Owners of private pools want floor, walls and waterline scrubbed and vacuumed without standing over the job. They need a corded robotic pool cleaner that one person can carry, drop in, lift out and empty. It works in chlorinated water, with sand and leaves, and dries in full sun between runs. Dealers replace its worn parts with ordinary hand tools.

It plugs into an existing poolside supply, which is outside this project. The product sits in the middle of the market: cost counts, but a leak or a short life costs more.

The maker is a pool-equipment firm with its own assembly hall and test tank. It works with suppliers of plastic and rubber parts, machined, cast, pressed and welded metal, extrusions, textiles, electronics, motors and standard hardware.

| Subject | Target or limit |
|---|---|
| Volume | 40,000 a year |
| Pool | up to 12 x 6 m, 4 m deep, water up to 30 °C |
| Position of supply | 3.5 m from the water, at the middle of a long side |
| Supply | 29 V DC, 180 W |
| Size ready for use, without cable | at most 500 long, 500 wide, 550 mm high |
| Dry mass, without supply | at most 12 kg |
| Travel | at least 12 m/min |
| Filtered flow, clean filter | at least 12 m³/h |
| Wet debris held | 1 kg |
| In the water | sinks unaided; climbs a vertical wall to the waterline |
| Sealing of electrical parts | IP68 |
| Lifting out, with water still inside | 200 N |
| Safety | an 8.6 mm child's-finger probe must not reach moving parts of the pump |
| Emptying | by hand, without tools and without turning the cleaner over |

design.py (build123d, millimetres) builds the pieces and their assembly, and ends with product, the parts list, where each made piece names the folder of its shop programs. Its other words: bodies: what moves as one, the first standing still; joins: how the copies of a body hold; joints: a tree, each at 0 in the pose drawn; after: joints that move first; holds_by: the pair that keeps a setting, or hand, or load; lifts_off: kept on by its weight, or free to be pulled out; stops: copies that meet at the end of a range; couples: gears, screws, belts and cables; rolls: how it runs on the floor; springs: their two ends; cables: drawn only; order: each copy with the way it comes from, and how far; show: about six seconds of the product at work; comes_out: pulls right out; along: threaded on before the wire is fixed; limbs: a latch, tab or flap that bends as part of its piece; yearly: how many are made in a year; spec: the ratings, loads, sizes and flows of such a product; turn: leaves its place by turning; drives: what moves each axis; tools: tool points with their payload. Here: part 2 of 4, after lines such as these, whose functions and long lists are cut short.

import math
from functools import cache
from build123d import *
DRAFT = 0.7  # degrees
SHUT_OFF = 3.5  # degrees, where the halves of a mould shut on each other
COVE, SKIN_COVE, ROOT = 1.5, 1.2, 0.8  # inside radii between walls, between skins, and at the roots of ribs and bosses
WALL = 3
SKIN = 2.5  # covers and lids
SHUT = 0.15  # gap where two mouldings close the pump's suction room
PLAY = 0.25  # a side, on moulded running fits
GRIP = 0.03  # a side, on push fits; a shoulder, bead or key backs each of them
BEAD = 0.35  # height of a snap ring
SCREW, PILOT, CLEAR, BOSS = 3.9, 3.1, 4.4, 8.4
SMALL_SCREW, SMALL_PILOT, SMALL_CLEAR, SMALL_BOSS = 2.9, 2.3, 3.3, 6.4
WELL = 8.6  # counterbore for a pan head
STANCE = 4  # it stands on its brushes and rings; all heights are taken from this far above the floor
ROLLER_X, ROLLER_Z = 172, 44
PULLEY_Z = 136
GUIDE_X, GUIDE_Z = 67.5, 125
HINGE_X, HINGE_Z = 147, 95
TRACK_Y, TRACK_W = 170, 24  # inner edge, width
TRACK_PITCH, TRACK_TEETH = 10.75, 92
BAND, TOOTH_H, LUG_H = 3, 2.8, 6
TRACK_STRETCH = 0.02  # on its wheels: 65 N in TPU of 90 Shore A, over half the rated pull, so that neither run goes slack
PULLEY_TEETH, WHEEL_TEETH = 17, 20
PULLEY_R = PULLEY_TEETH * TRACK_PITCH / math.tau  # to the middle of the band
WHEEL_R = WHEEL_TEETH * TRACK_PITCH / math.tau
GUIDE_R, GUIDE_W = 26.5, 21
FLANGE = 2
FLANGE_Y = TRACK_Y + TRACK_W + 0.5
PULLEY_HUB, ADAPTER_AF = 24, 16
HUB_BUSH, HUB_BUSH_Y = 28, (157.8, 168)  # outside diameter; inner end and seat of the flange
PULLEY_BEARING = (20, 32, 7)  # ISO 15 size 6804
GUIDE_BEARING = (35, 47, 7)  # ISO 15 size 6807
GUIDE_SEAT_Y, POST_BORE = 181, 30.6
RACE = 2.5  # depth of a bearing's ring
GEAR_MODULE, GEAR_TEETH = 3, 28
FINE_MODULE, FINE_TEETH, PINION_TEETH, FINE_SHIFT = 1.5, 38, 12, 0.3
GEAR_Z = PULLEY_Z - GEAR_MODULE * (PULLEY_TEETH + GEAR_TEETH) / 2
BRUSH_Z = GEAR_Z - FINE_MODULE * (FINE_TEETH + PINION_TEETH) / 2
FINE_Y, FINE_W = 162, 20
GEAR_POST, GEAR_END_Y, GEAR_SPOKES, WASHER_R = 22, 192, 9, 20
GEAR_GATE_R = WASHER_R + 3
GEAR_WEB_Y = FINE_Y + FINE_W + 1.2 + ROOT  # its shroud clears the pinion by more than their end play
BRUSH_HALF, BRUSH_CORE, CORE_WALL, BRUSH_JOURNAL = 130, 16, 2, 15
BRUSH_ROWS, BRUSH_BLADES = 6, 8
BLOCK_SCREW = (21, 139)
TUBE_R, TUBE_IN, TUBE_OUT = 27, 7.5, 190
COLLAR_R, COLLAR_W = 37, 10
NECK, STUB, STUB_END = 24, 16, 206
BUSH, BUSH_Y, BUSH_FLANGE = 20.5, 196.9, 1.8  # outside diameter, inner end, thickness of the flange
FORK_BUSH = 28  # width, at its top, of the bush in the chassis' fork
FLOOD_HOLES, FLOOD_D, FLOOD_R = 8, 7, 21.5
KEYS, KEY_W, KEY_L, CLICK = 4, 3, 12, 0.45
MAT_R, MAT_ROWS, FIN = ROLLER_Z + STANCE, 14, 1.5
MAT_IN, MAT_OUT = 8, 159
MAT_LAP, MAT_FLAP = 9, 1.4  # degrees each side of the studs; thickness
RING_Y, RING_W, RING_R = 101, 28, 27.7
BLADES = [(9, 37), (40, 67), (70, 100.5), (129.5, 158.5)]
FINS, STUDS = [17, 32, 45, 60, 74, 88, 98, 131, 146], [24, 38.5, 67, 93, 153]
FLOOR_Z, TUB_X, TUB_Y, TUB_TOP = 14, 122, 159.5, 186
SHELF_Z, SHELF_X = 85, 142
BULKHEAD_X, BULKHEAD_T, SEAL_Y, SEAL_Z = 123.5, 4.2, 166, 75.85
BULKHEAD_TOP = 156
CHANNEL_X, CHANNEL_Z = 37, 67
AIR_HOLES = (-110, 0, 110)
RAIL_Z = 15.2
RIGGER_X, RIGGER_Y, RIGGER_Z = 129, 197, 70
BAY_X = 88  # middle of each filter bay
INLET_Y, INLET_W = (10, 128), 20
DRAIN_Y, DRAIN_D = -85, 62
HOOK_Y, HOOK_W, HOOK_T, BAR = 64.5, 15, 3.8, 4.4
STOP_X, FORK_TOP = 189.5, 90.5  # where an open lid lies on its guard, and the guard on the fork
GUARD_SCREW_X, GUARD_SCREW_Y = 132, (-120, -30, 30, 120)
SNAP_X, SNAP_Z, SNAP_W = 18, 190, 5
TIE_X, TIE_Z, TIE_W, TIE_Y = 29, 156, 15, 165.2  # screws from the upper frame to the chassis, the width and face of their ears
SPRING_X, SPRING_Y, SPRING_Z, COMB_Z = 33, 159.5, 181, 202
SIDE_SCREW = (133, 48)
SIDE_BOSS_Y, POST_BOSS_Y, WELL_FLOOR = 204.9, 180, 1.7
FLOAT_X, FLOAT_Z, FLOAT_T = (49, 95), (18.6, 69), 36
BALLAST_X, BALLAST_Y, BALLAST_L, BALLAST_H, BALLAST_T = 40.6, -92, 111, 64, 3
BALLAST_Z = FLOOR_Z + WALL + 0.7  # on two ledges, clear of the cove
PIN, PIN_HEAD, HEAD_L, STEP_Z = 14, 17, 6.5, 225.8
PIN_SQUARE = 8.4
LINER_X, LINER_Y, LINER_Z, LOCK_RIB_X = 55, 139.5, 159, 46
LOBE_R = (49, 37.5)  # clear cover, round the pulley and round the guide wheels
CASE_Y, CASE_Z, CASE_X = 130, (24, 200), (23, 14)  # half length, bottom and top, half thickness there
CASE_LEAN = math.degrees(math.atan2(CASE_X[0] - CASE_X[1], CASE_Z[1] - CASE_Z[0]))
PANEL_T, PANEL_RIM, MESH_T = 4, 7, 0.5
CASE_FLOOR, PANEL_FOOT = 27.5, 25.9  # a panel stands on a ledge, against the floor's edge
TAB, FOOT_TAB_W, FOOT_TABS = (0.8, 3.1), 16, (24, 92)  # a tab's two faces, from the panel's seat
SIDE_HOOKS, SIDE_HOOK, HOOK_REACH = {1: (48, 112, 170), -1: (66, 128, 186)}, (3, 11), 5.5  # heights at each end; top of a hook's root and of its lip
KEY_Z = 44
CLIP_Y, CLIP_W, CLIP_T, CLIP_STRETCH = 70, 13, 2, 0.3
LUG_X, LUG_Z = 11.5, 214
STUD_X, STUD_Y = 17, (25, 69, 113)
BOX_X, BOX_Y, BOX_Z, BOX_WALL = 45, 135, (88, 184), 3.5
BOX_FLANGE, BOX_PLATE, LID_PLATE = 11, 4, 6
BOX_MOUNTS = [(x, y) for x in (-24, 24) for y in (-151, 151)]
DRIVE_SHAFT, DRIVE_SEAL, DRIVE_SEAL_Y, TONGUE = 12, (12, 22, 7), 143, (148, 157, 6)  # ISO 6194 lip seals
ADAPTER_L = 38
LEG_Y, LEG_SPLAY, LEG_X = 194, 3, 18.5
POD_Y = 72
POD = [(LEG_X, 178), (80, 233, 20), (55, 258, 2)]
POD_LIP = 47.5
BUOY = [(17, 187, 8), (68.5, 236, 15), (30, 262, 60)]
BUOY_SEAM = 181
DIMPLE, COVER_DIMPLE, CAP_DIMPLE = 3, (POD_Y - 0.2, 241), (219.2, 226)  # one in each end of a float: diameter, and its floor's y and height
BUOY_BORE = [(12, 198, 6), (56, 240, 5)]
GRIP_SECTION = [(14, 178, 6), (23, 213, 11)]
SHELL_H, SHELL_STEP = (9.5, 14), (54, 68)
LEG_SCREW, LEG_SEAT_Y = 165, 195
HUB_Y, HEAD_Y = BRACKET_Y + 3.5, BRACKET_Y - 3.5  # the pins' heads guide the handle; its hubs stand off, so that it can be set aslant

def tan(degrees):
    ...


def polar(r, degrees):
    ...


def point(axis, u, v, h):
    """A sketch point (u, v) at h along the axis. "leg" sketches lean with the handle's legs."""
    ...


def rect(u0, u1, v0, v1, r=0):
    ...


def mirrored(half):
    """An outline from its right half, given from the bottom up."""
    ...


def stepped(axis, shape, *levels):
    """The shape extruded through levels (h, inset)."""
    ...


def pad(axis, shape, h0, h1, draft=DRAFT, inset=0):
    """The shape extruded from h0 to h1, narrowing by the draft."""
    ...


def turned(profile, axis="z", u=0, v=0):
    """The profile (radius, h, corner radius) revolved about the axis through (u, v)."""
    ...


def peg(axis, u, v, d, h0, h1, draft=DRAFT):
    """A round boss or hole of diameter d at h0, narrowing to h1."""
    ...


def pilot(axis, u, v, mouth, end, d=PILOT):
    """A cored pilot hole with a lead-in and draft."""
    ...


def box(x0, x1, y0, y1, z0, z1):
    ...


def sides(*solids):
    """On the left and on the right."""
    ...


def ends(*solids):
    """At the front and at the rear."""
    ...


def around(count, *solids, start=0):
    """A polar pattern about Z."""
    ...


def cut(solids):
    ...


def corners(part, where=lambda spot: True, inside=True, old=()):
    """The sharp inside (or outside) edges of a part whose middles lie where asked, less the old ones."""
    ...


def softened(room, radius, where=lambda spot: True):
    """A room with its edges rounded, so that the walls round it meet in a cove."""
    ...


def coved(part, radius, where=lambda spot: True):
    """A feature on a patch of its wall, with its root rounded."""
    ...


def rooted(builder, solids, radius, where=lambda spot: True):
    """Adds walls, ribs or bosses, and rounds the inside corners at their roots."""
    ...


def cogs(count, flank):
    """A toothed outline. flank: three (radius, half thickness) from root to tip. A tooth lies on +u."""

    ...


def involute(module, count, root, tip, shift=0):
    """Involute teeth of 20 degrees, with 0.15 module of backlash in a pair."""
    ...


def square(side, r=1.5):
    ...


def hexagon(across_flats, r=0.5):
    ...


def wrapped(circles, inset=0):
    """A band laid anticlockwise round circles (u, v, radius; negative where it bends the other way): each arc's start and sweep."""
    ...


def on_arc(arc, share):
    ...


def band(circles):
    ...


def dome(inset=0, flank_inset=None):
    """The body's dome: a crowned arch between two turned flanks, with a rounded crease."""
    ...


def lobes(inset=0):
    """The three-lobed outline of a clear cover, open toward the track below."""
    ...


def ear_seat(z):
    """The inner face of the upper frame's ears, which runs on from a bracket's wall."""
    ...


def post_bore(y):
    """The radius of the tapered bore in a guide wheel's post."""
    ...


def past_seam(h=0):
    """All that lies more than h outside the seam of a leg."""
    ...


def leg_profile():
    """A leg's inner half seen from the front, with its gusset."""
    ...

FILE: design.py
LEG = [(-LEG_X, -LEG_X, LEG_X - 0.5), (LEG_X, -LEG_X, LEG_X - 0.5), (LEG_X, 184), (-LEG_X, 184)]
GRIP_OUTLINE = [*GRIP_SECTION, (0, GRIP_SECTION[1][1] + 0.5), *mirrored(GRIP_SECTION)[2:]]  # its top is drafted from the parting line
GRIP_BORE = mirrored([(GRIP_SECTION[0][0] + 0.3, GRIP_SECTION[0][1] + 1.1, 6), GRIP_SECTION[1]])


def make_handle_bridge():
    """Grip, two troughs for the floats and the inner halves of the legs. It is hollow from both ends."""
    with BuildPart() as bridge:
        pod = pad("y", mirrored(POD), POD_Y - 2, 230, 0) & pad("z", [(0, POD_Y - 1), (90, POD_Y + 1), (90, 240), (-90, 240), (-90, POD_Y + 1)], 170, 270, 0)
        leg = stepped("x", leg_profile(), (-LEG_X - 0.5, 4.5), (4 - LEG_X, 0.3), (0, 0), (LEG_X - 4, 0.3), (LEG_X + 0.5, 4.5)) & pad("y", LEG, 90, 230, 0)
        hub = turned([(0, HUB_Y), (8.2, HUB_Y), (10.5, HUB_Y + 6), (10.5, LEG_Y - 10), (0, LEG_Y - 10)], "y")
        add(sides(pod, leg, hub))
        blend = stepped("y", GRIP_OUTLINE, (POD_Y - 6, 0.02), (POD_Y - 3.2, -0.6), (POD_Y - 1.4, -2), (POD_Y + 0.5, -4.5)) & pad("y", mirrored(POD), 0, 90, 0)
        add([pad("y", GRIP_OUTLINE, -POD_Y - 1, POD_Y + 1, 0), *sides(blend)])
        cut(sides(past_seam()))
        under = POD[0][1]
        cut(pad("y", [(-20, under + 0.3), (0, under + 0.02), (20, under + 0.3), (20, under - 5), (-20, under - 5)], -99.5, 99.5, 0))  # draft
        (x0, v0, _), (x1, v1, _) = GRIP_SECTION
        cut(ends(*[peg("x", (column - 11.5 + row % 2 / 2) * 5.4, v, 2.8, x + 0.3, x - 0.4, 45) for row in range(4) for column in range(24 - row % 2)
                   for v in [v0 + 7 + 4.4 * row] for x in [x0 + (v - v0) * (x1 - x0) / (v1 - v0)]]))  # dimples
        room = pad("y", mirrored([(*POD[0], 6), POD[1], (*POD[2][:2], 6)]), 215, POD_Y + WALL, 0.6, 2)
        mouth = pad("y", rect(-POD_LIP, POD_LIP, 245, 280), POD_Y + WALL, 215, -0.5)
        notch = pad("y", mirrored([(35, 233.5, 10), (POD_LIP, 252), (POD_LIP, 280)]), POD_Y - 3, POD_Y + WALL + 1, 0)
        hollow = pad("x", [(LEG_Y - 14.5 + WALL + 0.3, -40), (240, -40), (240, under + 0.4), (168, under - 0.4), (168, under - 1.9), (LEG_Y - 2.6, under - 10.7, 33)], -20, 20, 0)
        hollow &= pad("y", LEG, 210, 160, 0.6, WALL - 0.3)
        bore = pad("y", GRIP_BORE, POD_Y + WALL + 1, 0, 0.6, SKIN)
        room = softened(room, COVE, lambda p: p.Y < POD_Y + WALL + 1)
        hollow = softened(hollow, COVE, lambda p: abs(p.X) > 1 and p.Y < LEG_Y and p.Z < under - 1.5)
        hollow &= pad("y", mirrored([(LEG_X + 0.05, -40), (LEG_X + 0.05, under + WALL - 0.15, WALL + COVE)]), 210, 160, 0.6, WALL - 0.3)  # coves under the trough
        cut(sides(room, mouth, notch, hollow.solid(), bore))
        # ribs that carry the floats, screw boss and the seat of the pin
        ribs = [pad("y", rect(x - 1.7, x + 1.7, low, high), POD_Y + 2, 200, 0.5) for x, low, high in ((16, 178.5, BUOY[0][1] + 0.6), (POD_LIP + 1.7, 251.4, 257))]
        add(sides(*ends(*ribs), peg("y", 0, LEG_SCREW, BOSS, LEG_SEAT_Y, 170, -DRAFT) & pad("x", leg_profile(), -10, 10, 0, 1)))
        cut(sides(pilot("y", 0, LEG_SCREW, LEG_SEAT_Y, LEG_SEAT_Y - 12.5), peg("y", 0, 0, 13.8, HUB_Y + WALL, LEG_Y, -DRAFT), 
                  stepped("y", square(PIN_SQUARE + 0.1), (HUB_Y, -0.4), (HUB_Y + 0.4, 0), (HUB_Y + WALL, 0))))
    return bridge.part


SHELL = mirrored([(LEG_X, -LEG_X, LEG_X - 0.5), (*POD[0], 6), POD[1], (55, 258.2, 3), (45, 254.6, 3), (69.3, 236, 15.4), (17.2, 186.6, 8.4)])


def shell_body(inset=0):
    low, high = (h - inset for h in SHELL_H)
    body = pad("leg", [(u, v, max(r, inset + COVE)) for u, v, r in SHELL], LEG_Y - (inset > 0), LEG_Y + high, 1, inset)
    step = [point("leg", 0, v + inset * 0.2, LEG_Y + h) for v, h in ((-30, low), (SHELL_STEP[0], low), (SHELL_STEP[1], high), (SHELL_STEP[1] + 14, 2 * high - low), (-30, 30))]
    return (body - pad("x", [(p.Y, p.Z) for p in step], -30, 30, 0)).solid()


def make_leg_shell():
    with BuildPart() as shell:
        add(shell_body())
        outer = [f for f in shell.faces() if f.normal_at().Y > 0.7]
        fillet([e for f in outer for e in f.edges() if sum(e in g.edges() for g in outer) == 1], 2.4)
        cut(softened(shell_body(SKIN), ROOT, lambda p: p.Y - p.Z * tan(LEG_SPLAY) > LEG_Y + SHELL_H[0] - SKIN - 1))
        for v, seat, h in ((0, HUB_Y + WALL, SHELL_H[0]), (LEG_SCREW, LEG_SEAT_Y, SHELL_H[1])):
            face = LEG_Y + h + v * tan(LEG_SPLAY)
            add(peg("y", 0, v, WELL + 4.6, seat, face - 1.2, -DRAFT))
            fillet(corners(shell.part, lambda p: math.hypot(p.X, p.Z - v) < WELL), ROOT)
            cut(turned([(0, seat), (CLEAR / 2, seat), (CLEAR / 2, seat + SKIN), (WELL / 2 - 0.1, seat + SKIN), (WELL / 2 + 0.3, face - 1), (WELL / 2 + 2.3, face + 1), (0, face + 1)], "y", 0, v))
    return shell.part


def scoop(tip, way, inset=0):
    """A finger recess in the top of a float; it widens and falls toward its open end."""
    plan = [(-11.5, tip, 11), (11.5, tip, 11), (13.5, tip + 50 * way), (-13.5, tip + 50 * way)]
    recess = stepped("z", plan, (250.2 - inset, -inset * 0.5), (266 - inset, -17 - inset * 0.5))
    return recess.fillet(8 + inset, recess.faces().sort_by(Axis.Z)[0].edges()).rotate(Axis((0, tip, 250), (1, 0, 0)), -1.5 * way)


def buoy(y0, y1, inset=0):
    """A float's outer shape from y0 to y1; it narrows both ways from its seam."""
    return stepped("y", mirrored(BUOY), *[(y, inset + abs(y - BUOY_SEAM) * tan(0.55)) for y in (y0, y1)])


def make_float_cover():
    start = POD_Y + WALL + 0.3
    with BuildPart() as cover:
        add(buoy(start, BUOY_SEAM))
        add(buoy(POD_Y - 0.5, start, 0) & pad("y", mirrored([(34.6, 234.1, 10), (POD_LIP - 0.5, 252.2), (POD_LIP - 0.5, 280)]), start, POD_Y - 1, 1))
        fillet(corners(cover.part), ROOT)
        cut(scoop(POD_Y + 12, -1))
        nose = buoy(POD_Y + 1.6, start + 4, 2.1) & pad("y", mirrored([(34.6, 234.1, 10), (POD_LIP - 0.5, 252.2), (POD_LIP - 0.5, 280)]), start + 4, POD_Y, 1, 2.1)
        room = softened(buoy(start + 2, BUOY_SEAM, 2.1), 1, lambda p: p.Y < start + 3) + softened(nose, 1, lambda p: p.Y < POD_Y + 2)
        cut(softened(room - scoop(POD_Y + 12, -1, 2.1), ROOT, lambda p: abs(p.X) < 24 and p.Y < 120 and p.Z > 245))
        cut(stepped("y", mirrored(BUOY), (BUOY_SEAM, 1.6), (BUOY_SEAM - 1.5, 2.2)))  # lead-in for the cap's spigot
        cut(pad("z", rect(-3, 3, BUOY_SEAM - 13, BUOY_SEAM - 10), 254, 264, -1))  # flooding hole
        cut(peg("y", 0, COVER_DIMPLE[1], DIMPLE, COVER_DIMPLE[0] - 1, COVER_DIMPLE[0], 0))
    return cover.part


def make_float_cap():
    with BuildPart() as cap:
        add(buoy(BUOY_SEAM + 0.2, 230))
        cut(past_seam(SHELL_H[1] - 0.3))
        fillet(cap.faces().sort_by(Axis.Y)[-1].edges(), 1.5)
        cut([scoop(205, 1), peg("y", 0, CAP_DIMPLE[1], DIMPLE, CAP_DIMPLE[0] + 1, CAP_DIMPLE[0], 0)])
        rooted(cap, pad("y", mirrored(BUOY), BUOY_SEAM + 0.2, BUOY_SEAM - 4, 1, 2.3), ROOT)  # spigot
        room = softened(pad("y", mirrored(BUOY), BUOY_SEAM - 4, 230, 0.6, 3.7) - past_seam(SHELL_H[1] - 3), SKIN_COVE, lambda p: p.Y > 210)
        cut(softened(room - scoop(205, 1, 2.6), ROOT, lambda p: abs(p.X) < 24 and p.Y > 190 and p.Z > 245))
        (x0, v0, _), (x1, v1, _) = BUOY[:2]
        flank = Pos(x0, 0, v0) * Rot(0, -math.degrees(math.atan2(v1 - v0, x1 - x0)), 0)
        ribs = [flank * pad("y", rect(s - 1.2, s + 1.2, -3.6, 1.6), BUOY_SEAM + 0.2, BUOY_SEAM + 23.6) for s in (30, 46)]  # the leg shell holds these
        rooted(cap, ends(*ribs), ROOT, lambda p: BUOY_SEAM + 5 < p.Y < BUOY_SEAM + 20)
    return cap.part


def make_float_core():
    """Its bore floods; the two cores lift 7 N, which keeps the handle upright and doesn't pull the robot off a wall."""
    start, seam = POD_Y + WALL + 2.6, BUOY_SEAM - 4.3
    with BuildPart() as core:
        add([buoy(start, seam, 2.4), pad("y", mirrored(BUOY), seam, LEG_Y + 19.5, 1, 4)])
        cut([box(-40, 40, start, POD_Y + 31, 246.8, 270), box(-40, 40, 187, 230, 246.8, 270)])
        cut(pad("y", mirrored(BUOY_BORE), start, 230, 1))
    return core.part


def make_pivot_pin():
    """Its head lies behind the slot, in the lock's comb; z = 0 is the shoulder that the leg is screwed to. Its square keys it to the leg, so no turn reaches the screw."""
    head = HEAD_Y - HUB_Y
    end, r = head - HEAD_L, PIN_HEAD / 2
    with BuildPart() as pin:
        add(turned([(PILOT / 2 - 0.17, end), (3.7, end), (3.83, -WALL), (5.1, -WALL), (5.2, head - SKIN),
                    (r - SKIN, head - SKIN - 1), (r - SKIN + 0.05, end), (r - 0.07, end), (r, head), (PIN / 2, head),
                    (PIN / 2 - 0.07, -0.3), (PIN / 2 - 0.4, 0), (PILOT / 2, 0)]))
        add(stepped("z", square(PIN_SQUARE), (0, 0), (2.3, 0), (2.8, 0.5)))
        cut(turned([(0, 0), (PILOT / 2, 0), (PILOT / 2, 2.3), (PILOT / 2 + 0.5, 2.8), (0, 2.8)]))
    return pin.part


# ======================================================================== chassis

TUB = mirrored([(TUB_X, FLOOR_Z, 9), (TUB_X + 0.8, SHELF_Z, 1), (SHELF_X, SHELF_Z, 1.7), (SHELF_X + 1.4, 200)])
TUB_EDGE = [(SHELF_X + 1.1, 0), (SHELF_X - 0.1, HINGE_Z - 3), (133, HINGE_Z - 3, 4), (128, 112, 30), (88, 163, 60), (48, TUB_TOP - 5, 8), (SPRING_X - 6, SPRING_Z), (SPRING_X - 6.5, TUB_TOP)]

FORK_BACK = [(STOP_X + 1, ROLLER_Z + 2), (STOP_X + 1.5, SHELF_Z + 1), (STOP_X + 0.5, FORK_TOP), (STOP_X - 9, FORK_TOP), (SHELF_X - 1, SHELF_Z + 1.5)]


def fork_seat(v):
    """Half the width of the bush's seat in a fork, at v above the roller's axis."""
    return FORK_BUSH / 2 + (FORK_BUSH / 2 - v) * tan(DRAFT)


def fork_tenon(length, grow=0):
    """The tapered tenon on top of a fork's bush, or its socket; the origin lies on the roller's axis."""
    return pad("z", rect(-4, 4, -1.2, 1.2, 1.1), FORK_BUSH / 2 - 1, FORK_BUSH / 2 + length, 0.5, -grow)


def wall_y(z):
    """The outer face of a side wall, which leans out by its draft."""
    return TUB_Y + (z - FLOOR_Z) * tan(0.6)


def between_walls(inset=0):
    return pad("x", mirrored([(TUB_Y, FLOOR_Z), (wall_y(250), 250)]), -150, 150, 0, inset)


def tub(inset=0):
    return (pad("y", TUB, -170, 170, 0, inset) & between_walls(inset)).solid()


def channel(grow=0):
    """The room of the underside brush."""
    length = TUB_Y - 2.1 + grow * 0.2
    return (pad("y", mirrored([(CHANNEL_X + 0.4, FLOOR_Z - 5), (CHANNEL_X - 0.4, CHANNEL_Z, 5)]), -170, 170, 0, -grow)
            & pad("x", mirrored([(length, 0), (length - (0 if grow else 0.8), 80)]), -50, 50, 0)).solid()


def inlet(grow=0):
    return stepped("z", rect(BAY_X - INLET_W / 2, BAY_X + INLET_W / 2, *INLET_Y, 2), (FLOOR_Z + grow * 0.3, -3 - grow), (CASE_Z[0] - 3, -0.1 - grow), (CASE_Z[0], -grow))

def make_chassis():
    with BuildPart() as chassis:
        add(tub())
        cut(tub(WALL))
        add(pad("y", mirrored(TUB_EDGE), -170, 170, 0), mode=Mode.INTERSECT)
        # bulkheads on which the lids' inner walls shut, and ribs that close the gap to the upper frame, so that the pump draws through the inlets
        bulkhead = pad("z", rect(BULKHEAD_X - BULKHEAD_T / 2, BULKHEAD_X + BULKHEAD_T / 2, -170, 170), SHELF_Z + 1, BULKHEAD_TOP, 0.5) & between_walls()
        add(ends((bulkhead & dome(SKIN + SHUT)).solid()))
        # brush channel, and coves wherever these walls meet
        add(channel(WALL) & box(-50, 50, -170, 170, FLOOR_Z + 1, 80))
        cut(channel())
        fillet(corners(chassis.part, lambda p: abs(p.X) < SHELF_X - WALL and abs(p.Y) < TUB_Y - 1 and p.Z < TUB_TOP), COVE)
        x = BULKHEAD_X
        upright = [(x - 3.6, SEAL_Z - 2), (x - 1.2, SEAL_Z - 2), (x - 1.2, SHELF_Z + 0.5), (x + 1.3, SHELF_Z + 0.5), (x + 1.3, BULKHEAD_TOP), (x - 1.3, BULKHEAD_TOP), (x - 1.3, SHELF_Z + 3), (x - 3.6, SHELF_Z + 3)]
        behind_liner = pad("y", rect(LINER_X - SKIN, LINER_X, 155, 185), TUB_Y, 170, 1) & pad("y", mirrored(TUB_EDGE), 150, 175, 0)
        rib = pad("y", lobes(2.5 + SHUT - 0.08), TUB_Y - 1, SEAL_Y, 1) - pad("y", lobes(4.7), SEAL_Y, TUB_Y - 1, 1)
        ear_way = pad("x", [(ear_seat(140), 140), (170, 140), (170, 190), (ear_seat(190), 190)], TIE_X - TIE_W / 2 - SHUT, TIE_X + TIE_W / 2 + SHUT, 0)
        rooted(chassis, sides((rib & box(-150, 150, 150, 170, SEAL_Z - 1, 200)).solid() - tub(1)), ROOT, lambda p: p.Z > SEAL_Z and abs(p.Y) < wall_y(p.Z) + 0.1)
        add(sides(*ends(peg("y", TIE_X, TIE_Z, 9, TUB_Y, TIE_Y, 0), pad("y", rect(GUIDE_X + LOBE_R[1] - 5, TUB_X + 0.3, SEAL_Z - 2.2, SEAL_Z + 0.1), TUB_Y - 1, SEAL_Y + 2, 1))))
        cut(sides(*ends(ear_way)))
        add(sides(*ends(*[(rib & dome(SKIN + SHUT)) - between_walls(1) for rib in (pad("y", upright, TUB_Y - 1, 170, 1), behind_liner)])))
        cut(sides(*ends(peg("y", TIE_X, TIE_Z, CLEAR, TUB_Y - 4, TIE_Y, 0))))
        # air holes, and two drains on the other diagonal from the inlets
        cut([peg("z", 0, y, 2.5, CHANNEL_Z, CHANNEL_Z + WALL, 0) for y in AIR_HOLES])  # let the air out of the channel
        drain = [pad("z", [polar(r, a) + (2,) for r, a in ((9, -16), (26, -22), (26, 22), (9, 16))], FLOOR_Z, FLOOR_Z + WALL, 0)]
        cut(around(2, *[Pos(BAY_X, DRAIN_Y) * s for s in around(6, *drain)], peg("z", BAY_X, DRAIN_Y, 5, FLOOR_Z, FLOOR_Z + WALL, 0)))
        # rests and guides of cartridges and ballast, posts of the motor unit, bosses of brush bearings and guards
        rooted(chassis, around(2, *[pad("z", rect(BAY_X - 26, BAY_X + 26, y - 1.1, y + 1.1), FLOOR_Z + 1, CASE_Z[0]) for y in (-122, -40)]), ROOT)
        behind, reach = BALLAST_X + 2 * BALLAST_T + 0.4, BALLAST_L / 2 + 0.4
        guide = [(CASE_Y + 0.5, FLOOR_Z + 1), (TUB_Y - 1.5, FLOOR_Z + 1), (TUB_Y - 0.5, 110), (CASE_Y + 7, 110), (CASE_Y + 1.5, 100)]
        upright = lambda outline, x: pad("x", outline, x - 2, x + 2, 0) & pad("z", rect(x - 1.5, x + 1.5, 120, 170), FLOOR_Z, 111, 0.5)
        rooted(chassis, sides(*ends(*[upright(guide, x) for x in (BAY_X - 10, BAY_X + 10)])), ROOT)
        # a cartridge that is turned round stands on this rib by its key, and the lid won't shut
        rooted(chassis, around(2, upright([*guide[:3], (CASE_Y + 1.5, 110)], BAY_X).mirror(Plane.XZ)), ROOT)
        floor = box(BAY_X - INLET_W, BAY_X + INLET_W, 0, INLET_Y[1] + 10, FLOOR_Z + 1, FLOOR_Z + WALL)
        add(around(2, coved(inlet(SKIN) + floor, COVE, lambda p: p.Z > FLOOR_Z + 2)))
        cut(around(2, inlet()))
        add(sides(*ends(*[pad("z", rect(x0, x1, 108.5, 111.5), FLOOR_Z + 1, 50, 0.7) for x0, x1 in ((behind, BAY_X - 31), (BAY_X + 31, TUB_X - 1.5))])))
        add(ends(pad("z", rect(behind, BAY_X - 32, -61.4, -58.6), FLOOR_Z + 1, 50, 0.5)))
        add(ends(*[pad("z", rect(CHANNEL_X + 1, behind, y, y + 2.4), FLOOR_Z + 1, 36) for y in (BALLAST_Y + reach, BALLAST_Y - reach - 2.4)]))
        add(ends(*[pad("z", rect(CHANNEL_X + 2, behind - 0.2, y - 1.2, y + 1.2), FLOOR_Z + 1, BALLAST_Z) for y in (BALLAST_Y - 40, BALLAST_Y + 40)]))
        roof, foot = CHANNEL_Z + WALL, BOX_Z[0] - BOX_PLATE
        rooted(chassis, [peg("z", x, y, BOSS, foot, roof - 1, -DRAFT) for x, y in BOX_MOUNTS], ROOT)
        cut([pilot("z", x, y, foot, roof) for x, y in BOX_MOUNTS])
        rooted(chassis, sides(*ends(peg("z", *BLOCK_SCREW, BOSS, roof + 10.5, roof - 1, -DRAFT))), ROOT)
        cut(sides(*ends(pilot("z", *BLOCK_SCREW, CHANNEL_Z, roof + 8.5))))
        rooted(chassis, ends(*[peg("z", GUARD_SCREW_X, y, BOSS, SHELF_Z + 14, SHELF_Z + 1, -DRAFT) for y in GUARD_SCREW_Y]), ROOT)
        cut(ends(*[pilot("z", GUARD_SCREW_X, y, SHELF_Z, SHELF_Z + 12) for y in GUARD_SCREW_Y]))
        # hooks over the lids' hinge bars, each tied to the bulkhead by two ribs, and the fork between the halves of each roller
        r = BAR / 2 + PLAY
        hook = [(SHELF_X - 2.9, HINGE_Z - 4), (SHELF_X, HINGE_Z - 4), (HINGE_X - r - 0.1, HINGE_Z - 1), (HINGE_X - r, HINGE_Z + r, r - 0.2),
                (HINGE_X + 2, HINGE_Z + r), (HINGE_X + 1.9, HINGE_Z + r + HOOK_T, 2), (SHELF_X - 1.8, HINGE_Z + r + HOOK_T, 2)]
        add(sides(*ends(pad("y", hook, 50, 80, 0) & pad("z", rect(130, 160, HOOK_Y - HOOK_W / 2, HOOK_Y + HOOK_W / 2), SHELF_Z, 105, SHUT_OFF))))
        add(sides(*ends(*[pad("z", rect(BULKHEAD_X, SHELF_X - 0.5, y - 1.2, y + 1.2), SHELF_Z + 2, HINGE_Z + r + HOOK_T - 0.5, 1) for y in (HOOK_Y - 4.5, HOOK_Y + 4.5)])))
        r = FORK_BUSH / 2
        fork = [(TUB_X - 1, 26), (ROLLER_X - fork_seat(-8), ROLLER_Z - 8, 2), (ROLLER_X - r, ROLLER_Z + r, 3), (ROLLER_X + r, ROLLER_Z + r, 3), (ROLLER_X + fork_seat(2), ROLLER_Z + 2),
                *FORK_BACK, (TUB_X - 1, FORK_BACK[-1][1])]
        fork = pad("y", fork, -3, 3, 0) & stepped("z", rect(110, 210, -2, 2), (20, 0.6), (SHELF_Z + 1, 0), (100, 0.2))
        end_wall = pad("y", [(TUB_X - 1.5, FLOOR_Z), TUB[0][:2], TUB[1][:2], (TUB_X - 1.5, SHELF_Z)], -6, 6, 0) & box(110, 130, -6, 6, 23.5, SHELF_Z)
        add(ends(coved(fork + end_wall, COVE, lambda p: p.X < TUB_X + 1 and p.Z < SHELF_Z - 5)))
        add(ends(pad("z", rect(ROLLER_X - 6, ROLLER_X + 6, -2.8, 2.8, 2), ROLLER_Z + r, SHELF_Z + 1, -0.5)))  # thickens the fork round the socket of its bush
        cut(ends(Pos(ROLLER_X, 0, ROLLER_Z) * fork_tenon(24)))
        # sides: skid rail and outriggers with the rollers' seats
        root, edge = TUB_Y - 1, RIGGER_Y + 1
        pocket = [(RIGGER_X - WALL - 0.6, RAIL_Z + WALL), (RIGGER_X - WALL, RIGGER_Z - WALL), (FLOAT_X[1] + 4, RIGGER_Z - WALL), (FLOAT_X[1] + 4, RIGGER_Z + 5)]
        rigger = pad("y", mirrored([(RIGGER_X + 2, RAIL_Z - 0.3), (RIGGER_X + 2, RIGGER_Z + 0.3)]), root, edge, 0.5) - pad("y", mirrored(pocket), edge, root, 0.5)
        rigger &= pad("x", rect(150, 210, 0, 90), -RIGGER_X, RIGGER_X, 0) & pad("y", mirrored([(RIGGER_X - 0.6, RAIL_Z - 1), (RIGGER_X, RIGGER_Z + 1)]), 150, 210, 0)
        off_corner = lambda p: abs(p.Y) > TUB_Y + 5 or abs(p.X) < TUB_X - 5
        rooted(chassis, sides(rigger.solid()), COVE, lambda p: off_corner(p) and RAIL_Z + 1 < p.Z < RIGGER_Z - 1)
        rooted(chassis, sides(*ends(pad("y", rect(FLOAT_X[1] + 0.5, RIGGER_X - 1.5, 43, 45.8), root, edge - 8))), ROOT,
               lambda p: off_corner(p) and 42 < p.Z < 47 and abs(p.X) > FLOAT_X[1] + 5 and abs(p.Y) < edge - 9)
        r = BUSH / 2 + 0.1
        plate = [(RIGGER_X - 2, 22), (150, 22, 5), (ROLLER_X - r - 0.6, ROLLER_Z - 9, 3), (ROLLER_X - r, ROLLER_Z + r, r - 0.3),
                 (ROLLER_X + r, ROLLER_Z + r, r - 0.3), (ROLLER_X + r + 0.6, ROLLER_Z - 7, 2),
                 (203, ROLLER_Z - 7, 3), (201, RIGGER_Z - 0.3, 22), (RIGGER_X - 2, RIGGER_Z - 0.3)]
        rooted(chassis, sides(*ends(pad("y", plate, RIGGER_Y - 1, RIGGER_Y + WALL + 0.3) & pad("x", [(RIGGER_Y + 0.5, 20), (210, 20), (210, 72), (RIGGER_Y - 0.05, 72)], 100, 210, 0))),
               COVE, lambda p: abs(p.Y) < RIGGER_Y + 0.4 and abs(p.Z - ROLLER_Z) < 5)
        rooted(chassis, sides(*ends(peg("y", *SIDE_SCREW, BOSS, SIDE_BOSS_Y, RIGGER_Y + 1, -DRAFT))), ROOT)
        cut(sides(*ends(pilot("y", *SIDE_SCREW, SIDE_BOSS_Y, RIGGER_Y))))
        # posts of the gear and the guide wheels, bearings of pulley and pinion
        end = GEAR_END_Y + 6
        post = [(0, root), (GEAR_POST / 2 + 1.5, root), (GEAR_POST / 2 + 1.5, FINE_Y - 0.7), (GEAR_POST / 2 + 0.3, FINE_Y - 0.7, ROOT),
                (GEAR_POST / 2 - 0.03, end - 0.6), (GEAR_POST / 2 - 0.6, end), (0, end)]
        rooted(chassis, sides(turned(post, "y", 0, GEAR_Z)), ROOT)
        bore = softened(peg("y", 0, GEAR_Z, GEAR_POST - 3.6, end, wall_y(GEAR_Z) - 1, 0.5), COVE, lambda p: p.Y < FINE_Y)
        cut(sides(bore, pad("y", rect(-1.6, 1.6, GEAR_Z - 15, GEAR_Z + 15), end, GEAR_END_Y + PLAY, 1)))
        bore, seat = GUIDE_BEARING[0] / 2 - 0.01, GUIDE_SEAT_Y
        post = [(bore + 2.1, root + 1), (bore + 1.9, seat), (bore, seat), (bore - 0.05, seat + 7.4), (bore - 0.6, seat + 8), 
                (POST_BORE / 2 + 0.5, seat + 8), (post_bore(seat + 7.5), seat + 7.5), (post_bore(root + 1), root + 1)]
        rooted(chassis, sides(*ends(turned(post, "y", GUIDE_X, GUIDE_Z), peg("y", GUIDE_X, GUIDE_Z, BOSS, POST_BOSS_Y, root + 1, -0.5))), COVE, lambda p: abs(p.Y) < SEAL_Y)
        cut(sides(*ends(pilot("y", GUIDE_X, GUIDE_Z, POST_BOSS_Y, TUB_Y - 4))))
        rooted(chassis, sides(peg("y", 0, PULLEY_Z, HUB_BUSH + 5, HUB_BUSH_Y[1], root + 1, -DRAFT)), COVE)
        add(sides(peg("y", 0, BRUSH_Z, BRUSH_JOURNAL + 6, FINE_Y - 0.4, root, 0)))
        cut(sides(peg("y", 0, PULLEY_Z, HUB_BUSH, HUB_BUSH_Y[1], TUB_Y - 4, 0.55), peg("y", 0, BRUSH_Z, BRUSH_JOURNAL + 1, TUB_Y - 4, FINE_Y, -0.5)))
        # snap tongues for the upper frame, pegs for the locks' springs
        y = wall_y(TUB_TOP)
        tongue = [(y - WALL + 0.1, TUB_TOP - 1), (y - 0.1, TUB_TOP - 1), (y - 0.1, SNAP_Z - 0.05), (y + 2.4, SNAP_Z),
                  (y + 2.4, SNAP_Z + 0.6), (y - 0.6, SNAP_Z + 5.3), (y - WALL + 0.9, SNAP_Z + 5.3)]
        stem = [(SNAP_X - 6.5, TUB_TOP - 1), (SNAP_X + 6.5, TUB_TOP - 1), (SNAP_X + 2.6, SNAP_Z + 4), (SNAP_X - 2.6, SNAP_Z + 4)]
        add(sides(*ends(pad("x", tongue, 10, 30, 0) & pad("y", stem, 157, y - 0.1))))
        add(sides(*ends(pad("x", tongue, 10, 30, 0) & pad("y", rect(SNAP_X - SNAP_W / 2, SNAP_X + SNAP_W / 2, 180, 200), 157, 165),
                        peg("z", SPRING_X, SPRING_Y, 2.4, SPRING_Z - 1, SPRING_Z + 9, 1))))
    return chassis.part


def make_drain_flap():
    """Opens downward when the robot is lifted out; z = 0 lies on the chassis' underside."""
    with BuildPart() as flap:
        add(turned([(0, -1.8), (DRAIN_D / 2 - 3, -1.6), (DRAIN_D / 2, -1), (DRAIN_D / 2, 0), (2.4, 0), (2.4, WALL), (3.3, WALL), (3.3, WALL + 0.6), (1.5, WALL + 4), (0, WALL + 4)]))
    return flap.part


def make_ballast_plate():
    """Two stand each side of the brush channel, under the motor unit's flange. They offset the drive motor, and trim the robot
    to sink with 6.3 N once it has flooded and its climbing rings have soaked; with the rings still dry, 1.3 N are left."""
    with BuildPart() as plate:
        with BuildSketch():
            RectangleRounded(BALLAST_H, BALLAST_L, BALLAST_T)
        extrude(amount=BALLAST_T)
    return plate.part


def make_side_float():
    with BuildPart() as block:
        add(pad("z", rect(*FLOAT_X, *FLOAT_Z, 3), 0, FLOAT_T, 1))
        cut(peg("z", sum(FLOAT_X) / 2, sum(FLOAT_Z) / 2, 24, 0, 2, 5))
    return block.part


# ======================================================================== drive: wheels turn about their own Z, with z = 0 at the track's inner edge

TRACK_PATH = [(ROLLER_X, ROLLER_Z, WHEEL_R), (GUIDE_X, GUIDE_Z, -GUIDE_R - LUG_H - BAND / 2), (0, PULLEY_Z, PULLEY_R),
              (-GUIDE_X, GUIDE_Z, -GUIDE_R - LUG_H - BAND / 2), (-ROLLER_X, ROLLER_Z, WHEEL_R)]


@cache
def track_stations():
    """Place and heading of each tooth, from the middle of the lower run."""
    arcs = wrapped(TRACK_PATH)
    legs = []
    for before, arc in zip(arcs[-1:] + arcs[:-1], arcs):
        legs += [(math.dist(on_arc(before, 1), on_arc(arc, 0)), on_arc(before, 1), arc, False), (abs(arc[2] * math.radians(arc[4])), None, arc, True)]
    length, stations = sum(leg[0] for leg in legs), []
    for k in range(TRACK_TEETH):
        s = (ROLLER_X + k * length / TRACK_TEETH) % length
        for run, start, arc, bent in legs:
            if s <= run:
                step = polar(s, arc[3])
                stations.append((*on_arc(arc, s / run), arc[3] + arc[4] * s / run) if bent else (start[0] + step[0], start[1] + step[1], arc[3]))
                break
            s -= run
    return stations


def make_track(free=False):
    """Lies in XY as it runs on its wheels, or free, as the round ring that is moulded: teeth inside, a lug outside every second tooth."""
    r = TRACK_TEETH * TRACK_PITCH / math.tau / (1 + TRACK_STRETCH)
    turns = [k * 360 / TRACK_TEETH for k in range(TRACK_TEETH)]
    with BuildPart() as track:
        if free:
            add(turned(rect(r - BAND / 2, r + BAND / 2, 0, TRACK_W)))
        else:
            add(pad("z", band(TRACK_PATH), 0, TRACK_W, 0, -BAND / 2))
            cut(pad("z", band(TRACK_PATH), 0, TRACK_W, 0, BAND / 2))
        places = [Location((x, z, 0), heading) for x, z, heading in ([(*polar(r, turn - 90), turn) for turn in turns] if free else track_stations())]
        tooth = pad("z", mirrored([(3, 0.8), (1.55, BAND / 2 + TOOTH_H)]), 0, TRACK_W, 0)
        lug = pad("z", mirrored([(2.2, -BAND / 2 - LUG_H, 1), (4, -0.8)]), 1.8, TRACK_W - 1, 0)
        add([place * tooth for place in places] + [place * lug for place in places[::2]])
    return track.part


def make_drive_pulley():
    """Its teeth drive the track and the brush gear."""
    tip, root, face = PULLEY_R - BAND / 2, 22.2, FLANGE_Y + FLANGE - TRACK_Y
    _, seat, width = PULLEY_BEARING
    web, hub = face - width - 0.8, TUB_Y - 2 - TRACK_Y
    with BuildPart() as pulley:
        add(pad("z", involute(GEAR_MODULE, PULLEY_TEETH, root, tip), face - FLANGE, 0, 0.5))
        add(peg("z", 0, 0, 2 * tip + 4, face - FLANGE, face, 0))
        cut([peg("z", 0, 0, 2 * root - 3, 0, web - SKIN), peg("z", 0, 0, 2 * root - 2.4, face, web)])
        add(turned([(seat / 2 - RACE + 0.5, web - 1), (seat / 2 + 2, web - 1), (seat / 2 + 1.9, face), (seat / 2 + 0.4, face),
                    (seat / 2 - GRIP, face - 0.5), (seat / 2 - GRIP, face - width), (seat / 2 - RACE + 0.5, face - width)]))
        add(around(6, pad("z", rect(seat / 2 + 1, root - 0.8, -0.8, 0.8), web - 1, face - 2)))
        add(turned([(0, hub), (PULLEY_HUB / 2 - 0.7, hub), (PULLEY_HUB / 2 - 0.12, hub + 0.6), (PULLEY_HUB / 2 + 0.16, web - 1), (0, web - 1)]))
        add(around(6, pad("z", rect(PULLEY_HUB / 2 - 1, root - 0.8, -0.9, 0.9), web - 1, 0, 0.5)))
        cut(stepped("z", hexagon(ADAPTER_AF), (hub, -0.9), (hub + 0.6, -0.33), (web - SKIN, -0.06)))
    return pulley.part


def make_pulley_bush():
    """Pushed into the chassis' wall, it carries the inner end of a pulley; z = 0 is the seat of its flange."""
    length, r, bore = HUB_BUSH_Y[1] - HUB_BUSH_Y[0], HUB_BUSH / 2 + GRIP, PULLEY_HUB / 2 + PLAY
    with BuildPart() as bush:
        add(turned([(bore - 0.12, -length), (r - 0.7, -length), (r - (length - 0.6) * tan(0.55), 0.6 - length), (r, 0), (r + 2, 0), (r + 2, 1.5), (bore + 0.6, 1.5), (bore, 0.9)]))
    return bush.part


def make_drive_adapter():
    """Stainless hexagon; its slot takes the tongue of the motor's shaft. At the drive's 6 N m its prongs see 100 MPa."""
    with BuildPart() as adapter:
        with BuildSketch():
            RegularPolygon(ADAPTER_AF / 2, 6, major_radius=False)
        extrude(amount=ADAPTER_L)
        r = ADAPTER_AF / 2
        add(turned([(0, 0), (r - 0.2, 0), (r + 1.4, 1.6), (r + 1.4, ADAPTER_L - 1.6), (r - 0.2, ADAPTER_L), (0, ADAPTER_L)]), mode=Mode.INTERSECT)
        Box(2 * ADAPTER_AF, TONGUE[2], 2 * (TONGUE[1] - TONGUE[0]), mode=Mode.SUBTRACT)
    return adapter.part


def make_guide_wheel():
    """Its bearing snaps in between a lip and a bead."""
    _, outer, width = GUIDE_BEARING
    low, seat, r = 1.5, GUIDE_SEAT_Y - TRACK_Y, outer / 2
    high = low + GUIDE_W
    with BuildPart() as wheel:
        add(turned([(r + 0.1, low), (GUIDE_R - 0.12, low, 0.8), (GUIDE_R, low + GUIDE_W / 2), (GUIDE_R - 0.12, high, 0.8), (r + 0.8, high), (r + 0.2, high - 0.6), (r + 0.1, seat + width + 2),
                    (r - BEAD, seat + width + 0.7), (r - BEAD, seat + width + 0.3), (r + 0.05, seat + width), (r - GRIP, seat), (r - 1.5, seat), (r - 1.5, seat - 2), (r, seat - 2.5)]))
    return wheel.part


def make_brush_gear():
    """The coarse row meshes with the pulley, the fine row behind it with the brush's pinion."""
    fine, end = FINE_Y - TRACK_Y, GEAR_END_Y - TRACK_Y
    pitch, fine_pitch = GEAR_MODULE * GEAR_TEETH / 2, FINE_MODULE * (FINE_TEETH / 2 - FINE_SHIFT)
    root, web, bore = pitch - 2.6, GEAR_WEB_Y - TRACK_Y, GEAR_POST / 2 + PLAY
    with BuildPart() as gear:
        add(pad("z", involute(GEAR_MODULE, GEAR_TEETH, root, pitch + 2.5), web, end - 0.5, 0.55))
        cut(peg("z", 0, 0, 2 * root - 3.6, end - 0.5, web + SKIN))
        add(pad("z", involute(FINE_MODULE, FINE_TEETH, fine_pitch - 1.25 * FINE_MODULE, fine_pitch + FINE_MODULE, -FINE_SHIFT), web, fine, 0.55, -0.08))
        tip = fine_pitch + FINE_MODULE + 0.2  # a shroud ties the fine teeth to the web
        add(turned([(0, web - ROOT), (tip, web - ROOT), (tip, web, ROOT - 0.1), (tip + 2, web), (tip + 2, web + 1), (0, web + 1)]))
        cut(peg("z", 0, 0, 2 * fine_pitch - 8, fine, web))
        add(turned([(0, fine - 0.4), (bore + 2.5, fine - 0.4), (bore + 2.8, web + 1), (bore + 2.6, end), (0, end)]))
        fillet([edge for edge in corners(gear.part) if edge.length > 50], SKIN_COVE)
        add(around(GEAR_SPOKES, pad("z", rect(bore + 1.5, root - 1, -1, 1), web + 1, end - 1.5)))
        add(peg("z", GEAR_GATE_R, 0, 3.6, web + 1, end))  # takes the gate, clear of the washer
        fillet(corners(gear.part, lambda p: p.Z > web + 1 and math.hypot(p.X, p.Y) < root - 1.5), ROOT)
        cut(turned([(0, fine - 0.4), (bore + 0.9, fine - 0.4), (bore + 0.3, fine + 0.2), (bore + 0.02, end), (0, end)]))
    return gear.part


def make_gear_washer():
    with BuildPart() as washer:
        with BuildSketch():
            Circle(WASHER_R)
            Circle(GEAR_POST / 2 + PLAY, mode=Mode.SUBTRACT)
            with GridLocations(1, GEAR_POST - 1, 1, 2):
                Rectangle(2.6, 3)
        extrude(amount=SKIN)
    return washer.part


def make_brush_pinion():
    """Pushed in from outside, through its bearing into the brush's core; z = 0 is the inner face of its teeth."""
    pitch, shoulder = FINE_MODULE * (PINION_TEETH / 2 + FINE_SHIFT), BRUSH_HALF - FINE_Y
    half = BRUSH_CORE / 2 - CORE_WALL + GRIP
    with BuildPart() as pinion:
        add(pad("z", involute(FINE_MODULE, PINION_TEETH, pitch - 1.25 * FINE_MODULE, pitch + FINE_MODULE, FINE_SHIFT), 0, FINE_W, 0.55, -0.08))
        add(peg("z", 0, 0, BRUSH_JOURNAL, 0, shoulder, 0.5))
        add(stepped("z", rect(-half, half, -half, half, 3.2), (shoulder, -0.015), (shoulder - 17, 0.15), (shoulder - 18, 0.6)))
        cut(peg("z", 0, 0, 10, FINE_W, shoulder - 18, 1))
    return pinion.part


def make_brush_bearing():
    """Hangs from the channel's roof; the brush turns about its Z, and +Y is up."""
    length, roof = TUB_Y - WALL - 1.5 - BRUSH_HALF - 0.5, CHANNEL_Z - BRUSH_Z
    x, along = BLOCK_SCREW[0], BLOCK_SCREW[1] - BRUSH_HALF - 0.5
    with BuildPart() as block:
        add(peg("z", 0, 0, BRUSH_JOURNAL + 6.6, length, 0))
        add([pad("z", rect(s * 7.5 - 1.4, s * 7.5 + 1.4, 5, roof - 1), length, 0) for s in (1, -1)])
        add(pad("z", rect(-x - 6, x + 6, roof - WALL - (length - along) * tan(0.55), roof + 2), length, 0, 0.55) & box(-40, 40, 0, roof, 0, length))
        fillet(corners(block.part), COVE)
        cut(peg("z", 0, 0, BRUSH_JOURNAL + 2 * PLAY - 0.1, length, 0, 0.5))
        cut(ends(peg("y", x, along, CLEAR, roof - 5, roof, 0)))
    return block.part


def make_brush_core():
    with BuildPart() as core:
        with BuildSketch():
            Rectangle(BRUSH_CORE, BRUSH_CORE)
            Rectangle(BRUSH_CORE - 2 * CORE_WALL, BRUSH_CORE - 2 * CORE_WALL, mode=Mode.SUBTRACT)
        extrude(amount=BRUSH_HALF, both=True)
    return core.part


def make_brush_sleeve():
    """One half of the underside brush."""
    length, r = BRUSH_HALF - 0.5, BRUSH_CORE / 2 - 0.1
    step = length / BRUSH_BLADES
    with BuildPart() as sleeve:
        add(peg("z", 0, 0, 26, 0, length, 0))
        add(around(BRUSH_ROWS, *[pad("z", mirrored([(1.2, 12), (0.6, BRUSH_Z + STANCE - 0.1)]), k * step + 1.6, (k + 1) * step - 1.6, 0) for k in range(BRUSH_BLADES)], start=30))
        cut(pad("z", rect(-r, r, -r, r), 0, length, 0))
    return sleeve.part


# ======================================================================== rollers


def tube_r(y):
    """A roller tube's outer radius; it narrows toward the middle of the robot."""
    return TUBE_R - (TRACK_Y - y) * tan(0.55)


def mat_keys(start, end, play=0):
    """Two low ribs along a tube, which drive its mat."""
    key = pad("z", rect(20, TUBE_R + 0.8, -3.5, 3.5), TRACK_Y, 0, 0.55, -play) & turned([(tube_r(start) - 1, start), (30, start), (30, end), (tube_r(end) - 1, end)])
    return around(2, key.solid(), start=90 - 720 / MAT_ROWS)


def coupling_key(play=0):
    """One of the tapered keys between a coupling and its tube."""
    tip = TUBE_IN + KEY_L
    return pad("x", mirrored([(KEY_W / 2 + play + (tip - z) * tan(SHUT_OFF), z) for z in (TUBE_IN - 0.5, tip + 2.5 * play)]), 20, 30, 0)


def make_roller_tube():
    """z is the distance from the robot's middle. Its slit end clicks on the coupling, and pulls off by hand once the roller is out."""
    collar, bore = TRACK_Y - 0.5, tube_r(TUBE_IN) - 2.2
    with BuildPart() as tube:
        add(turned([(bore + 0.02, TUBE_IN + 2), (bore - CLICK, TUBE_IN + 2), (bore - CLICK, TUBE_IN + 0.9), (bore, TUBE_IN), (tube_r(TUBE_IN) - 0.6, TUBE_IN),
                    (tube_r(TUBE_IN), TUBE_IN + 0.6), (TUBE_R - 0.03, collar - SKIN, SKIN_COVE), (COLLAR_R - 2.4, collar - SKIN, SKIN_COVE), (COLLAR_R - 2.25, collar - COLLAR_W),
                    (COLLAR_R - 0.1, collar - COLLAR_W), (COLLAR_R, collar, 1), (TUBE_R + GRIP, collar, 0.6),
                    (TUBE_R - 0.25, TUBE_OUT - 0.6), (TUBE_R - 0.7, TUBE_OUT), (tube_r(TUBE_OUT) - 2.2, TUBE_OUT)]))
        add(mat_keys(TUBE_IN + 2, collar - 1))
        slot = rect(20, 30, -KEY_W / 2 - 0.2, KEY_W / 2 + 0.2)
        cut(around(KEYS, coupling_key(0.2), pad("z", slot, TUBE_OUT, TUBE_OUT - KEY_L - 0.5)))
    return tube.part


def make_end_wheel():
    tip, face, stub = WHEEL_R - BAND / 2, FLANGE_Y + FLANGE - TRACK_Y, STUB_END - TRACK_Y
    mouth = TUBE_OUT - TRACK_Y
    with BuildPart() as wheel:
        add(pad("z", cogs(WHEEL_TEETH, [(tip - TOOTH_H - 0.4, 2.75), (tip - 1.6, 2.4), (tip, 1.9)]), face - FLANGE, -0.5, 0.5))
        add(turned([(0, face - FLANGE), (tip + 2.4, face - FLANGE), (tip + 2.4, face, 0.8), (STUB / 2, face), (STUB / 2 - 0.1, stub - 0.6), (STUB / 2 - 0.7, stub), (0, stub)]))
        cut(turned([(0, -0.5), (TUBE_R + 0.5, -0.5), (TUBE_R - 0.01, 0), (TUBE_R - 0.35, face - SKIN),
                    (STUB / 2 - SKIN, face - SKIN), (STUB / 2 - SKIN - 0.1, stub - SKIN), (2, stub - SKIN), (2, stub), (0, stub)]))
        cut(around(FLOOD_HOLES, peg("z", FLOOD_R, 0, FLOOD_D, face - SKIN, face, 0), start=180 / FLOOD_HOLES))  # the tube floods and drains through these, up to the top of its bore
        add(around(KEYS, pad("z", rect(TUBE_R - 4, TUBE_R + 1, -KEY_W / 2, KEY_W / 2), face - 1, mouth - KEY_L), pad("z", rect(STUB / 2, TUBE_R - 3, -0.9, 0.9), face - 1, face - 6)))
    return wheel.part


def make_roller_bush():
    """Slides over a roller's stub into the outrigger's hook; z = 0 is the seat of its flange, and two corners toward -Y keep it from turning."""
    r, bore, seat = BUSH / 2, STUB / 2 + 0.15, RIGGER_Y + WALL + 0.3
    start, end = BUSH_Y - seat, STUB_END - seat
    with BuildPart() as bush:
        add(turned([(0, 0), (r + 3, 0), (r + 3, BUSH_FLANGE), (r, BUSH_FLANGE), (r - 0.05, end - 0.5), (r - 0.5, end), (0, end)]))
        add(stepped("z", [(-r, -r + 1, 2.5), (r, -r + 1, 2.5), (r, r, r - 0.05), (-r, r, r - 0.05)], (0, 0), (start + 0.4, 0.04), (start, 0.4)))
        cut(turned([(0, start), (bore + 0.5, start), (bore + 0.05, start + 0.5), (bore - 0.04, end), (0, end)]))
    return bush.part


def make_fork_bush():
    """Pushed up into the chassis' fork, where its tenon holds it, it carries a roller's neck. The origin lies on the roller's axis."""
    half, r = FORK_BUSH / 2, NECK / 2 + PLAY
    outline = [(-fork_seat(-6), -6), (fork_seat(-1), -1), (half, half - GRIP, 3.4), (-half, half - GRIP, 3.4)]
    with BuildPart() as bush:
        flange = pad("y", outline, 1.8, 2.9, DRAFT, -2) & box(-30, 30, 0, 5, -30, half - PLAY)  # ends under the thickened fork
        add([pad("y", outline, 1.9, -2.2, 0.5, -GRIP), flange, fork_tenon(6, GRIP)])
        cut(stepped("y", rect(-r, r, -30, r, r - 0.1), (3, -0.6), (2.4, 0), (-2.3, 0.04)))  # wider at the flange, clear of the neck's root
    return bush.part


def make_roller_coupling():
    """Joins the two halves of a roller and runs in the chassis' fork."""
    r, end = tube_r(TUBE_IN) - 2.25, TUBE_IN + KEY_L + 4
    with BuildPart() as coupling:
        add(sides_z(turned([(NECK / 2 - SKIN, 0), (NECK / 2, 0), (NECK / 2, TUBE_IN - 3.9, 0.8), (COLLAR_R, TUBE_IN - 2.7), (COLLAR_R, TUBE_IN - 0.8),
                            (r - CLICK, TUBE_IN, 0.6), (r - CLICK, TUBE_IN + 2.1), (r, TUBE_IN + 2.1), (r - 0.14, end - 1), (r - 0.8, end),
                            (r - 2.2, end), (r - 2.4, TUBE_IN, SKIN_COVE), (NECK / 2 - SKIN + 0.1, TUBE_IN)])))
        add(sides_z(*around(KEYS, (coupling_key() & pad("z", rect(r - 1, r + 2, -KEY_W, KEY_W), TUBE_IN - 0.5, end)).solid())))
    return coupling.part


def sides_z(*solids):
    return [s for solid in solids for s in (solid, solid.mirror(Plane.XY))]


def mat_row():
    """A row of blades, a row of fins and the row of studs, standing along +Y on a tube."""
    blade = mirrored([(FIN / 2 + 0.3, TUBE_R + 0.2), (FIN / 2 - 0.2, MAT_R - 0.01)])
    fin = mirrored([(3.4, TUBE_R + 0.2), (3, MAT_R - 2)])
    stud = [(0, TUBE_R + 0.2), (1.8, TUBE_R + 0.2), (1.8, 30.6), (2.6, 30.6), (2.6, 33), (1.3, 36), (1, 44), (0, 44)]
    return [pad("z", blade, *run, 0) for run in BLADES], [pad("z", fin, z - FIN / 2, z + FIN / 2, 0) for z in FINS], [turned(stud, "y", 0, z) for z in STUDS]


def mat_skin(y):
    """The outer radius of a mat's back."""
    return TUBE_R + 2 - 1.4 * (MAT_OUT - y) / (MAT_OUT - MAT_IN)


FLAP_RUNS = [(MAT_IN, RING_Y - 0.5), (RING_Y + RING_W + 0.5, MAT_OUT)]


def make_brush_mat():
    """As it lies round its tube: blades along the axis, small fins between them and a gap for the climbing ring. Its flap is buttoned over the studs of its other end."""
    blades, fins, studs = mat_row()
    sector = lambda start, end: pad("z", [(0, 0), polar(MAT_R, start), polar(MAT_R, end)], 0, TRACK_Y, 0)
    with BuildPart() as mat:
        add(turned([(tube_r(MAT_IN) - 0.3, MAT_IN), (mat_skin(MAT_IN), MAT_IN), (mat_skin(MAT_OUT), MAT_OUT), (tube_r(MAT_OUT) - 0.3, MAT_OUT)]))
        cut([sector(MAT_LAP - 2.5, MAT_LAP) & box(0, MAT_R, 0, MAT_R, *run) for run in FLAP_RUNS])
        add([turned([(mat_skin(a) - 0.1, a), (mat_skin(a) + MAT_FLAP, a), (mat_skin(b) + MAT_FLAP, b), (mat_skin(b) - 0.1, b)]) & sector(-MAT_LAP, MAT_LAP + 3) for a, b in FLAP_RUNS])
        add(around(MAT_ROWS, *blades))
        add([stud.rotate(Axis.Z, -90) for stud in studs])
        add(around(MAT_ROWS, *fins, start=180 / MAT_ROWS))
        cut(mat_keys(MAT_IN - 1, MAT_OUT + 1, 0.1))
    return mat.part


def flat_brush_mat():
    """The mat as it is moulded: its back lies on y = 0, the studs stand at one end and the flap with their holes lies at the other. It is stretched round the tube."""
    blades, fins, studs = mat_row()
    back = mat_skin(MAT_OUT) - tube_r(MAT_OUT) + 0.3
    step = math.tau * tube_r(MAT_IN) / MAT_ROWS
    length, lap = step * MAT_ROWS, math.radians(MAT_LAP) * tube_r(MAT_IN)
    at = lambda x, solids: [Pos(x, back - mat_skin(MAT_OUT), 0) * solid for solid in solids]
    with BuildPart() as mat:
        add([box(1 - lap, length - lap, 0, back, MAT_IN, MAT_OUT), *[box(length - lap, length + lap, 0, MAT_FLAP, *run) for run in FLAP_RUNS]])
        add([*at(0, studs), *(solid for k in range(MAT_ROWS) for solid in at((k + 0.5) * step, blades) + at((k + 1) * step, fins))])
        cut([peg("y", length, z, 3.6, 0, MAT_FLAP, 0) for z in STUDS])
        cut([box(x - 3.6, x + 3.6, 0, 1.1, MAT_IN, MAT_OUT) for x in (5.5 * step, 12.5 * step)])  # for the tube's two ribs
    return mat.part


def make_climbing_ring():
    """Fitted wet; it soaks full and doesn't lift."""
    with BuildPart() as ring:
        with BuildSketch():
            Circle(MAT_R)
            Circle(RING_R, mode=Mode.SUBTRACT)
        extrude(amount=RING_W)
    return ring.part


# ======================================================================== filter cartridges, built about the middle of their bay


def case_x(z):
    return CASE_X[0] - (z - CASE_Z[0]) * tan(CASE_LEAN)


def hook_seat(z):
    """Where the end wall stops beside the hook at z."""
    return case_x(z + SIDE_HOOK[1] + 1) - 0.1


def hook_face(x, z):
    """The end wall behind the hook at z is drafted away from it; past the wall, the hook's own side leans more."""
    return CASE_Y + min(x, hook_seat(z)) * tan(DRAFT) + max(x - hook_seat(z), 0) * tan(SHUT_OFF)


def hook_way(z):
    """The tapered strip of end wall behind the hook at z, seen from the end."""
    tip = case_x(z) + TAB[1] + 0.5
    low, high, spread = z - 1, z + SIDE_HOOK[1] + 1, tip * tan(SHUT_OFF)
    return [(0, low - spread), (tip, low), (tip, high), (0, high + spread)]


def tab_slots():
    foot, reach = case_x(PANEL_FOOT), FOOT_TAB_W / 2 + 0.3
    return sides(*ends(*[pad("z", rect(foot + TAB[0] - 0.3, foot + TAB[1] + 0.05, y - reach, y + reach), CASE_Z[0], PANEL_FOOT + 0.1, 0) for y in FOOT_TABS]))

def side_hook(z, end):
    """On an end wall at the height z, open upward: the tab of the +X panel wedges in behind its lip."""
    root, lip = (z + h for h in SIDE_HOOK)
    x, inner = case_x(z), lambda h: case_x(h) + TAB[1] - GRIP
    hook = [(x - 7, z + 0.2), (inner(z), z), (inner(z) + SKIN, z + 0.05), (inner(z) + SKIN, lip), (inner(lip) + 0.9, lip), (inner(lip - 2), lip - 2), (inner(root), root), (x - 7, root - 0.2)]
    reach, seat = CASE_Y + HOOK_REACH, hook_seat(z)
    plan = [(x - 7, CASE_Y - 1), (seat, CASE_Y - 1), (seat, hook_face(seat, z)), (x + 7, hook_face(x + 7, z)), (x + 7, reach - 0.1), (inner(z), reach), (x - 7, reach - 0.2)]
    ramp = pad("z", [(0, CASE_Y - 1), (seat, CASE_Y - 1), (seat, hook_face(seat, z)), (0, CASE_Y)], z - 5, lip + 5, 0) & pad("y", hook_way(z), CASE_Y - 2, reach, 0)
    solid = ((pad("y", hook, CASE_Y - 2, reach + 1, 0) & pad("z", plan, z - 1, lip + 1, 0)) + ramp).solid()
    return solid if end > 0 else solid.mirror(Plane.XZ)


def make_cartridge_frame():
    """The flow pushes the panels outward, so each is held all round: four slots at its foot, three hooks up each side and two clips on top."""
    low, high = CASE_Z
    sill = CASE_X[0] + PANEL_T + WALL
    with BuildPart() as case:
        add(pad("y", mirrored([(CASE_X[0], low), (CASE_X[1], high)]), -140, 140, 0) & stepped("x", rect(-CASE_Y, CASE_Y, low - 2, high + 2), (-sill, 0.35), (0, 0), (sill, 0.35)))
        cut(stepped("x", rect(-CASE_Y + WALL, CASE_Y - WALL, CASE_FLOOR, high - WALL, 3), (-sill, -0.35), (0, 0), (sill, -0.35)))
        add(pad("y", mirrored([(sill, low), (sill, PANEL_FOOT - 0.1), (CASE_X[0] - 1, PANEL_FOOT)]), -CASE_Y + 0.5, CASE_Y - 0.5, 0))
        add(stepped("x", rect(-1.2, 1.2, low + 1, high - 1), (-sill, 0.3), (0, 0), (sill, 0.3)) & pad("y", mirrored([(6, low), (6, high)]), -5, 5, 0))
        cut(pad("z", rect(-INLET_W / 2, INLET_W / 2, INLET_Y[0], INLET_Y[1] - 6, 3), low, CASE_FLOOR + 0.5))
        cut([peg("z", STUD_X, y, 3.2, low, CASE_FLOOR + 0.5, 0) for y in STUD_Y])
        cut(tab_slots())
        add(around(2, *[side_hook(z, end) for end, heights in SIDE_HOOKS.items() for z in heights]))
        add(stepped("x", rect(CASE_Y - 1, CASE_Y + HOOK_REACH, low + 0.5, KEY_Z), (-1.5, 0.05), (0, 0), (1.5, 0.05)))  # key at the inlet's end
        # lifting lug and the clips' bosses
        rooted(case, pad("z", rect(-LUG_X, LUG_X, -20.2, 20.2, 2), high - 1, LUG_Z, 1), ROOT)
        cut(sides(softened(pad("z", rect(2.7 - LUG_X, LUG_X - 2.7, 1.2, 17.3, 2), LUG_Z, high, 1), SKIN_COVE, lambda p: p.Z < high + 1)))
        add(sides(stepped("x", rect(CLIP_Y - 3.2, CLIP_Y + 3.2, high - 11, high - 1, 1), (-3.2, 0.05), (0, 0), (3.2, 0.05))))
        cut(sides(pilot("z", 0, CLIP_Y, high, high - 9, SMALL_PILOT)))
    return case.part


def side_tabs():
    """For each tab on a panel's two sides: the side, and where it starts and ends above the foot."""
    slant = math.cos(math.radians(CASE_LEAN))
    return [(end, (z + SIDE_HOOK[0] + 0.4 - PANEL_FOOT) / slant, (z + SIDE_HOOK[1] - PANEL_FOOT) / slant) for end, heights in SIDE_HOOKS.items() for z in heights]
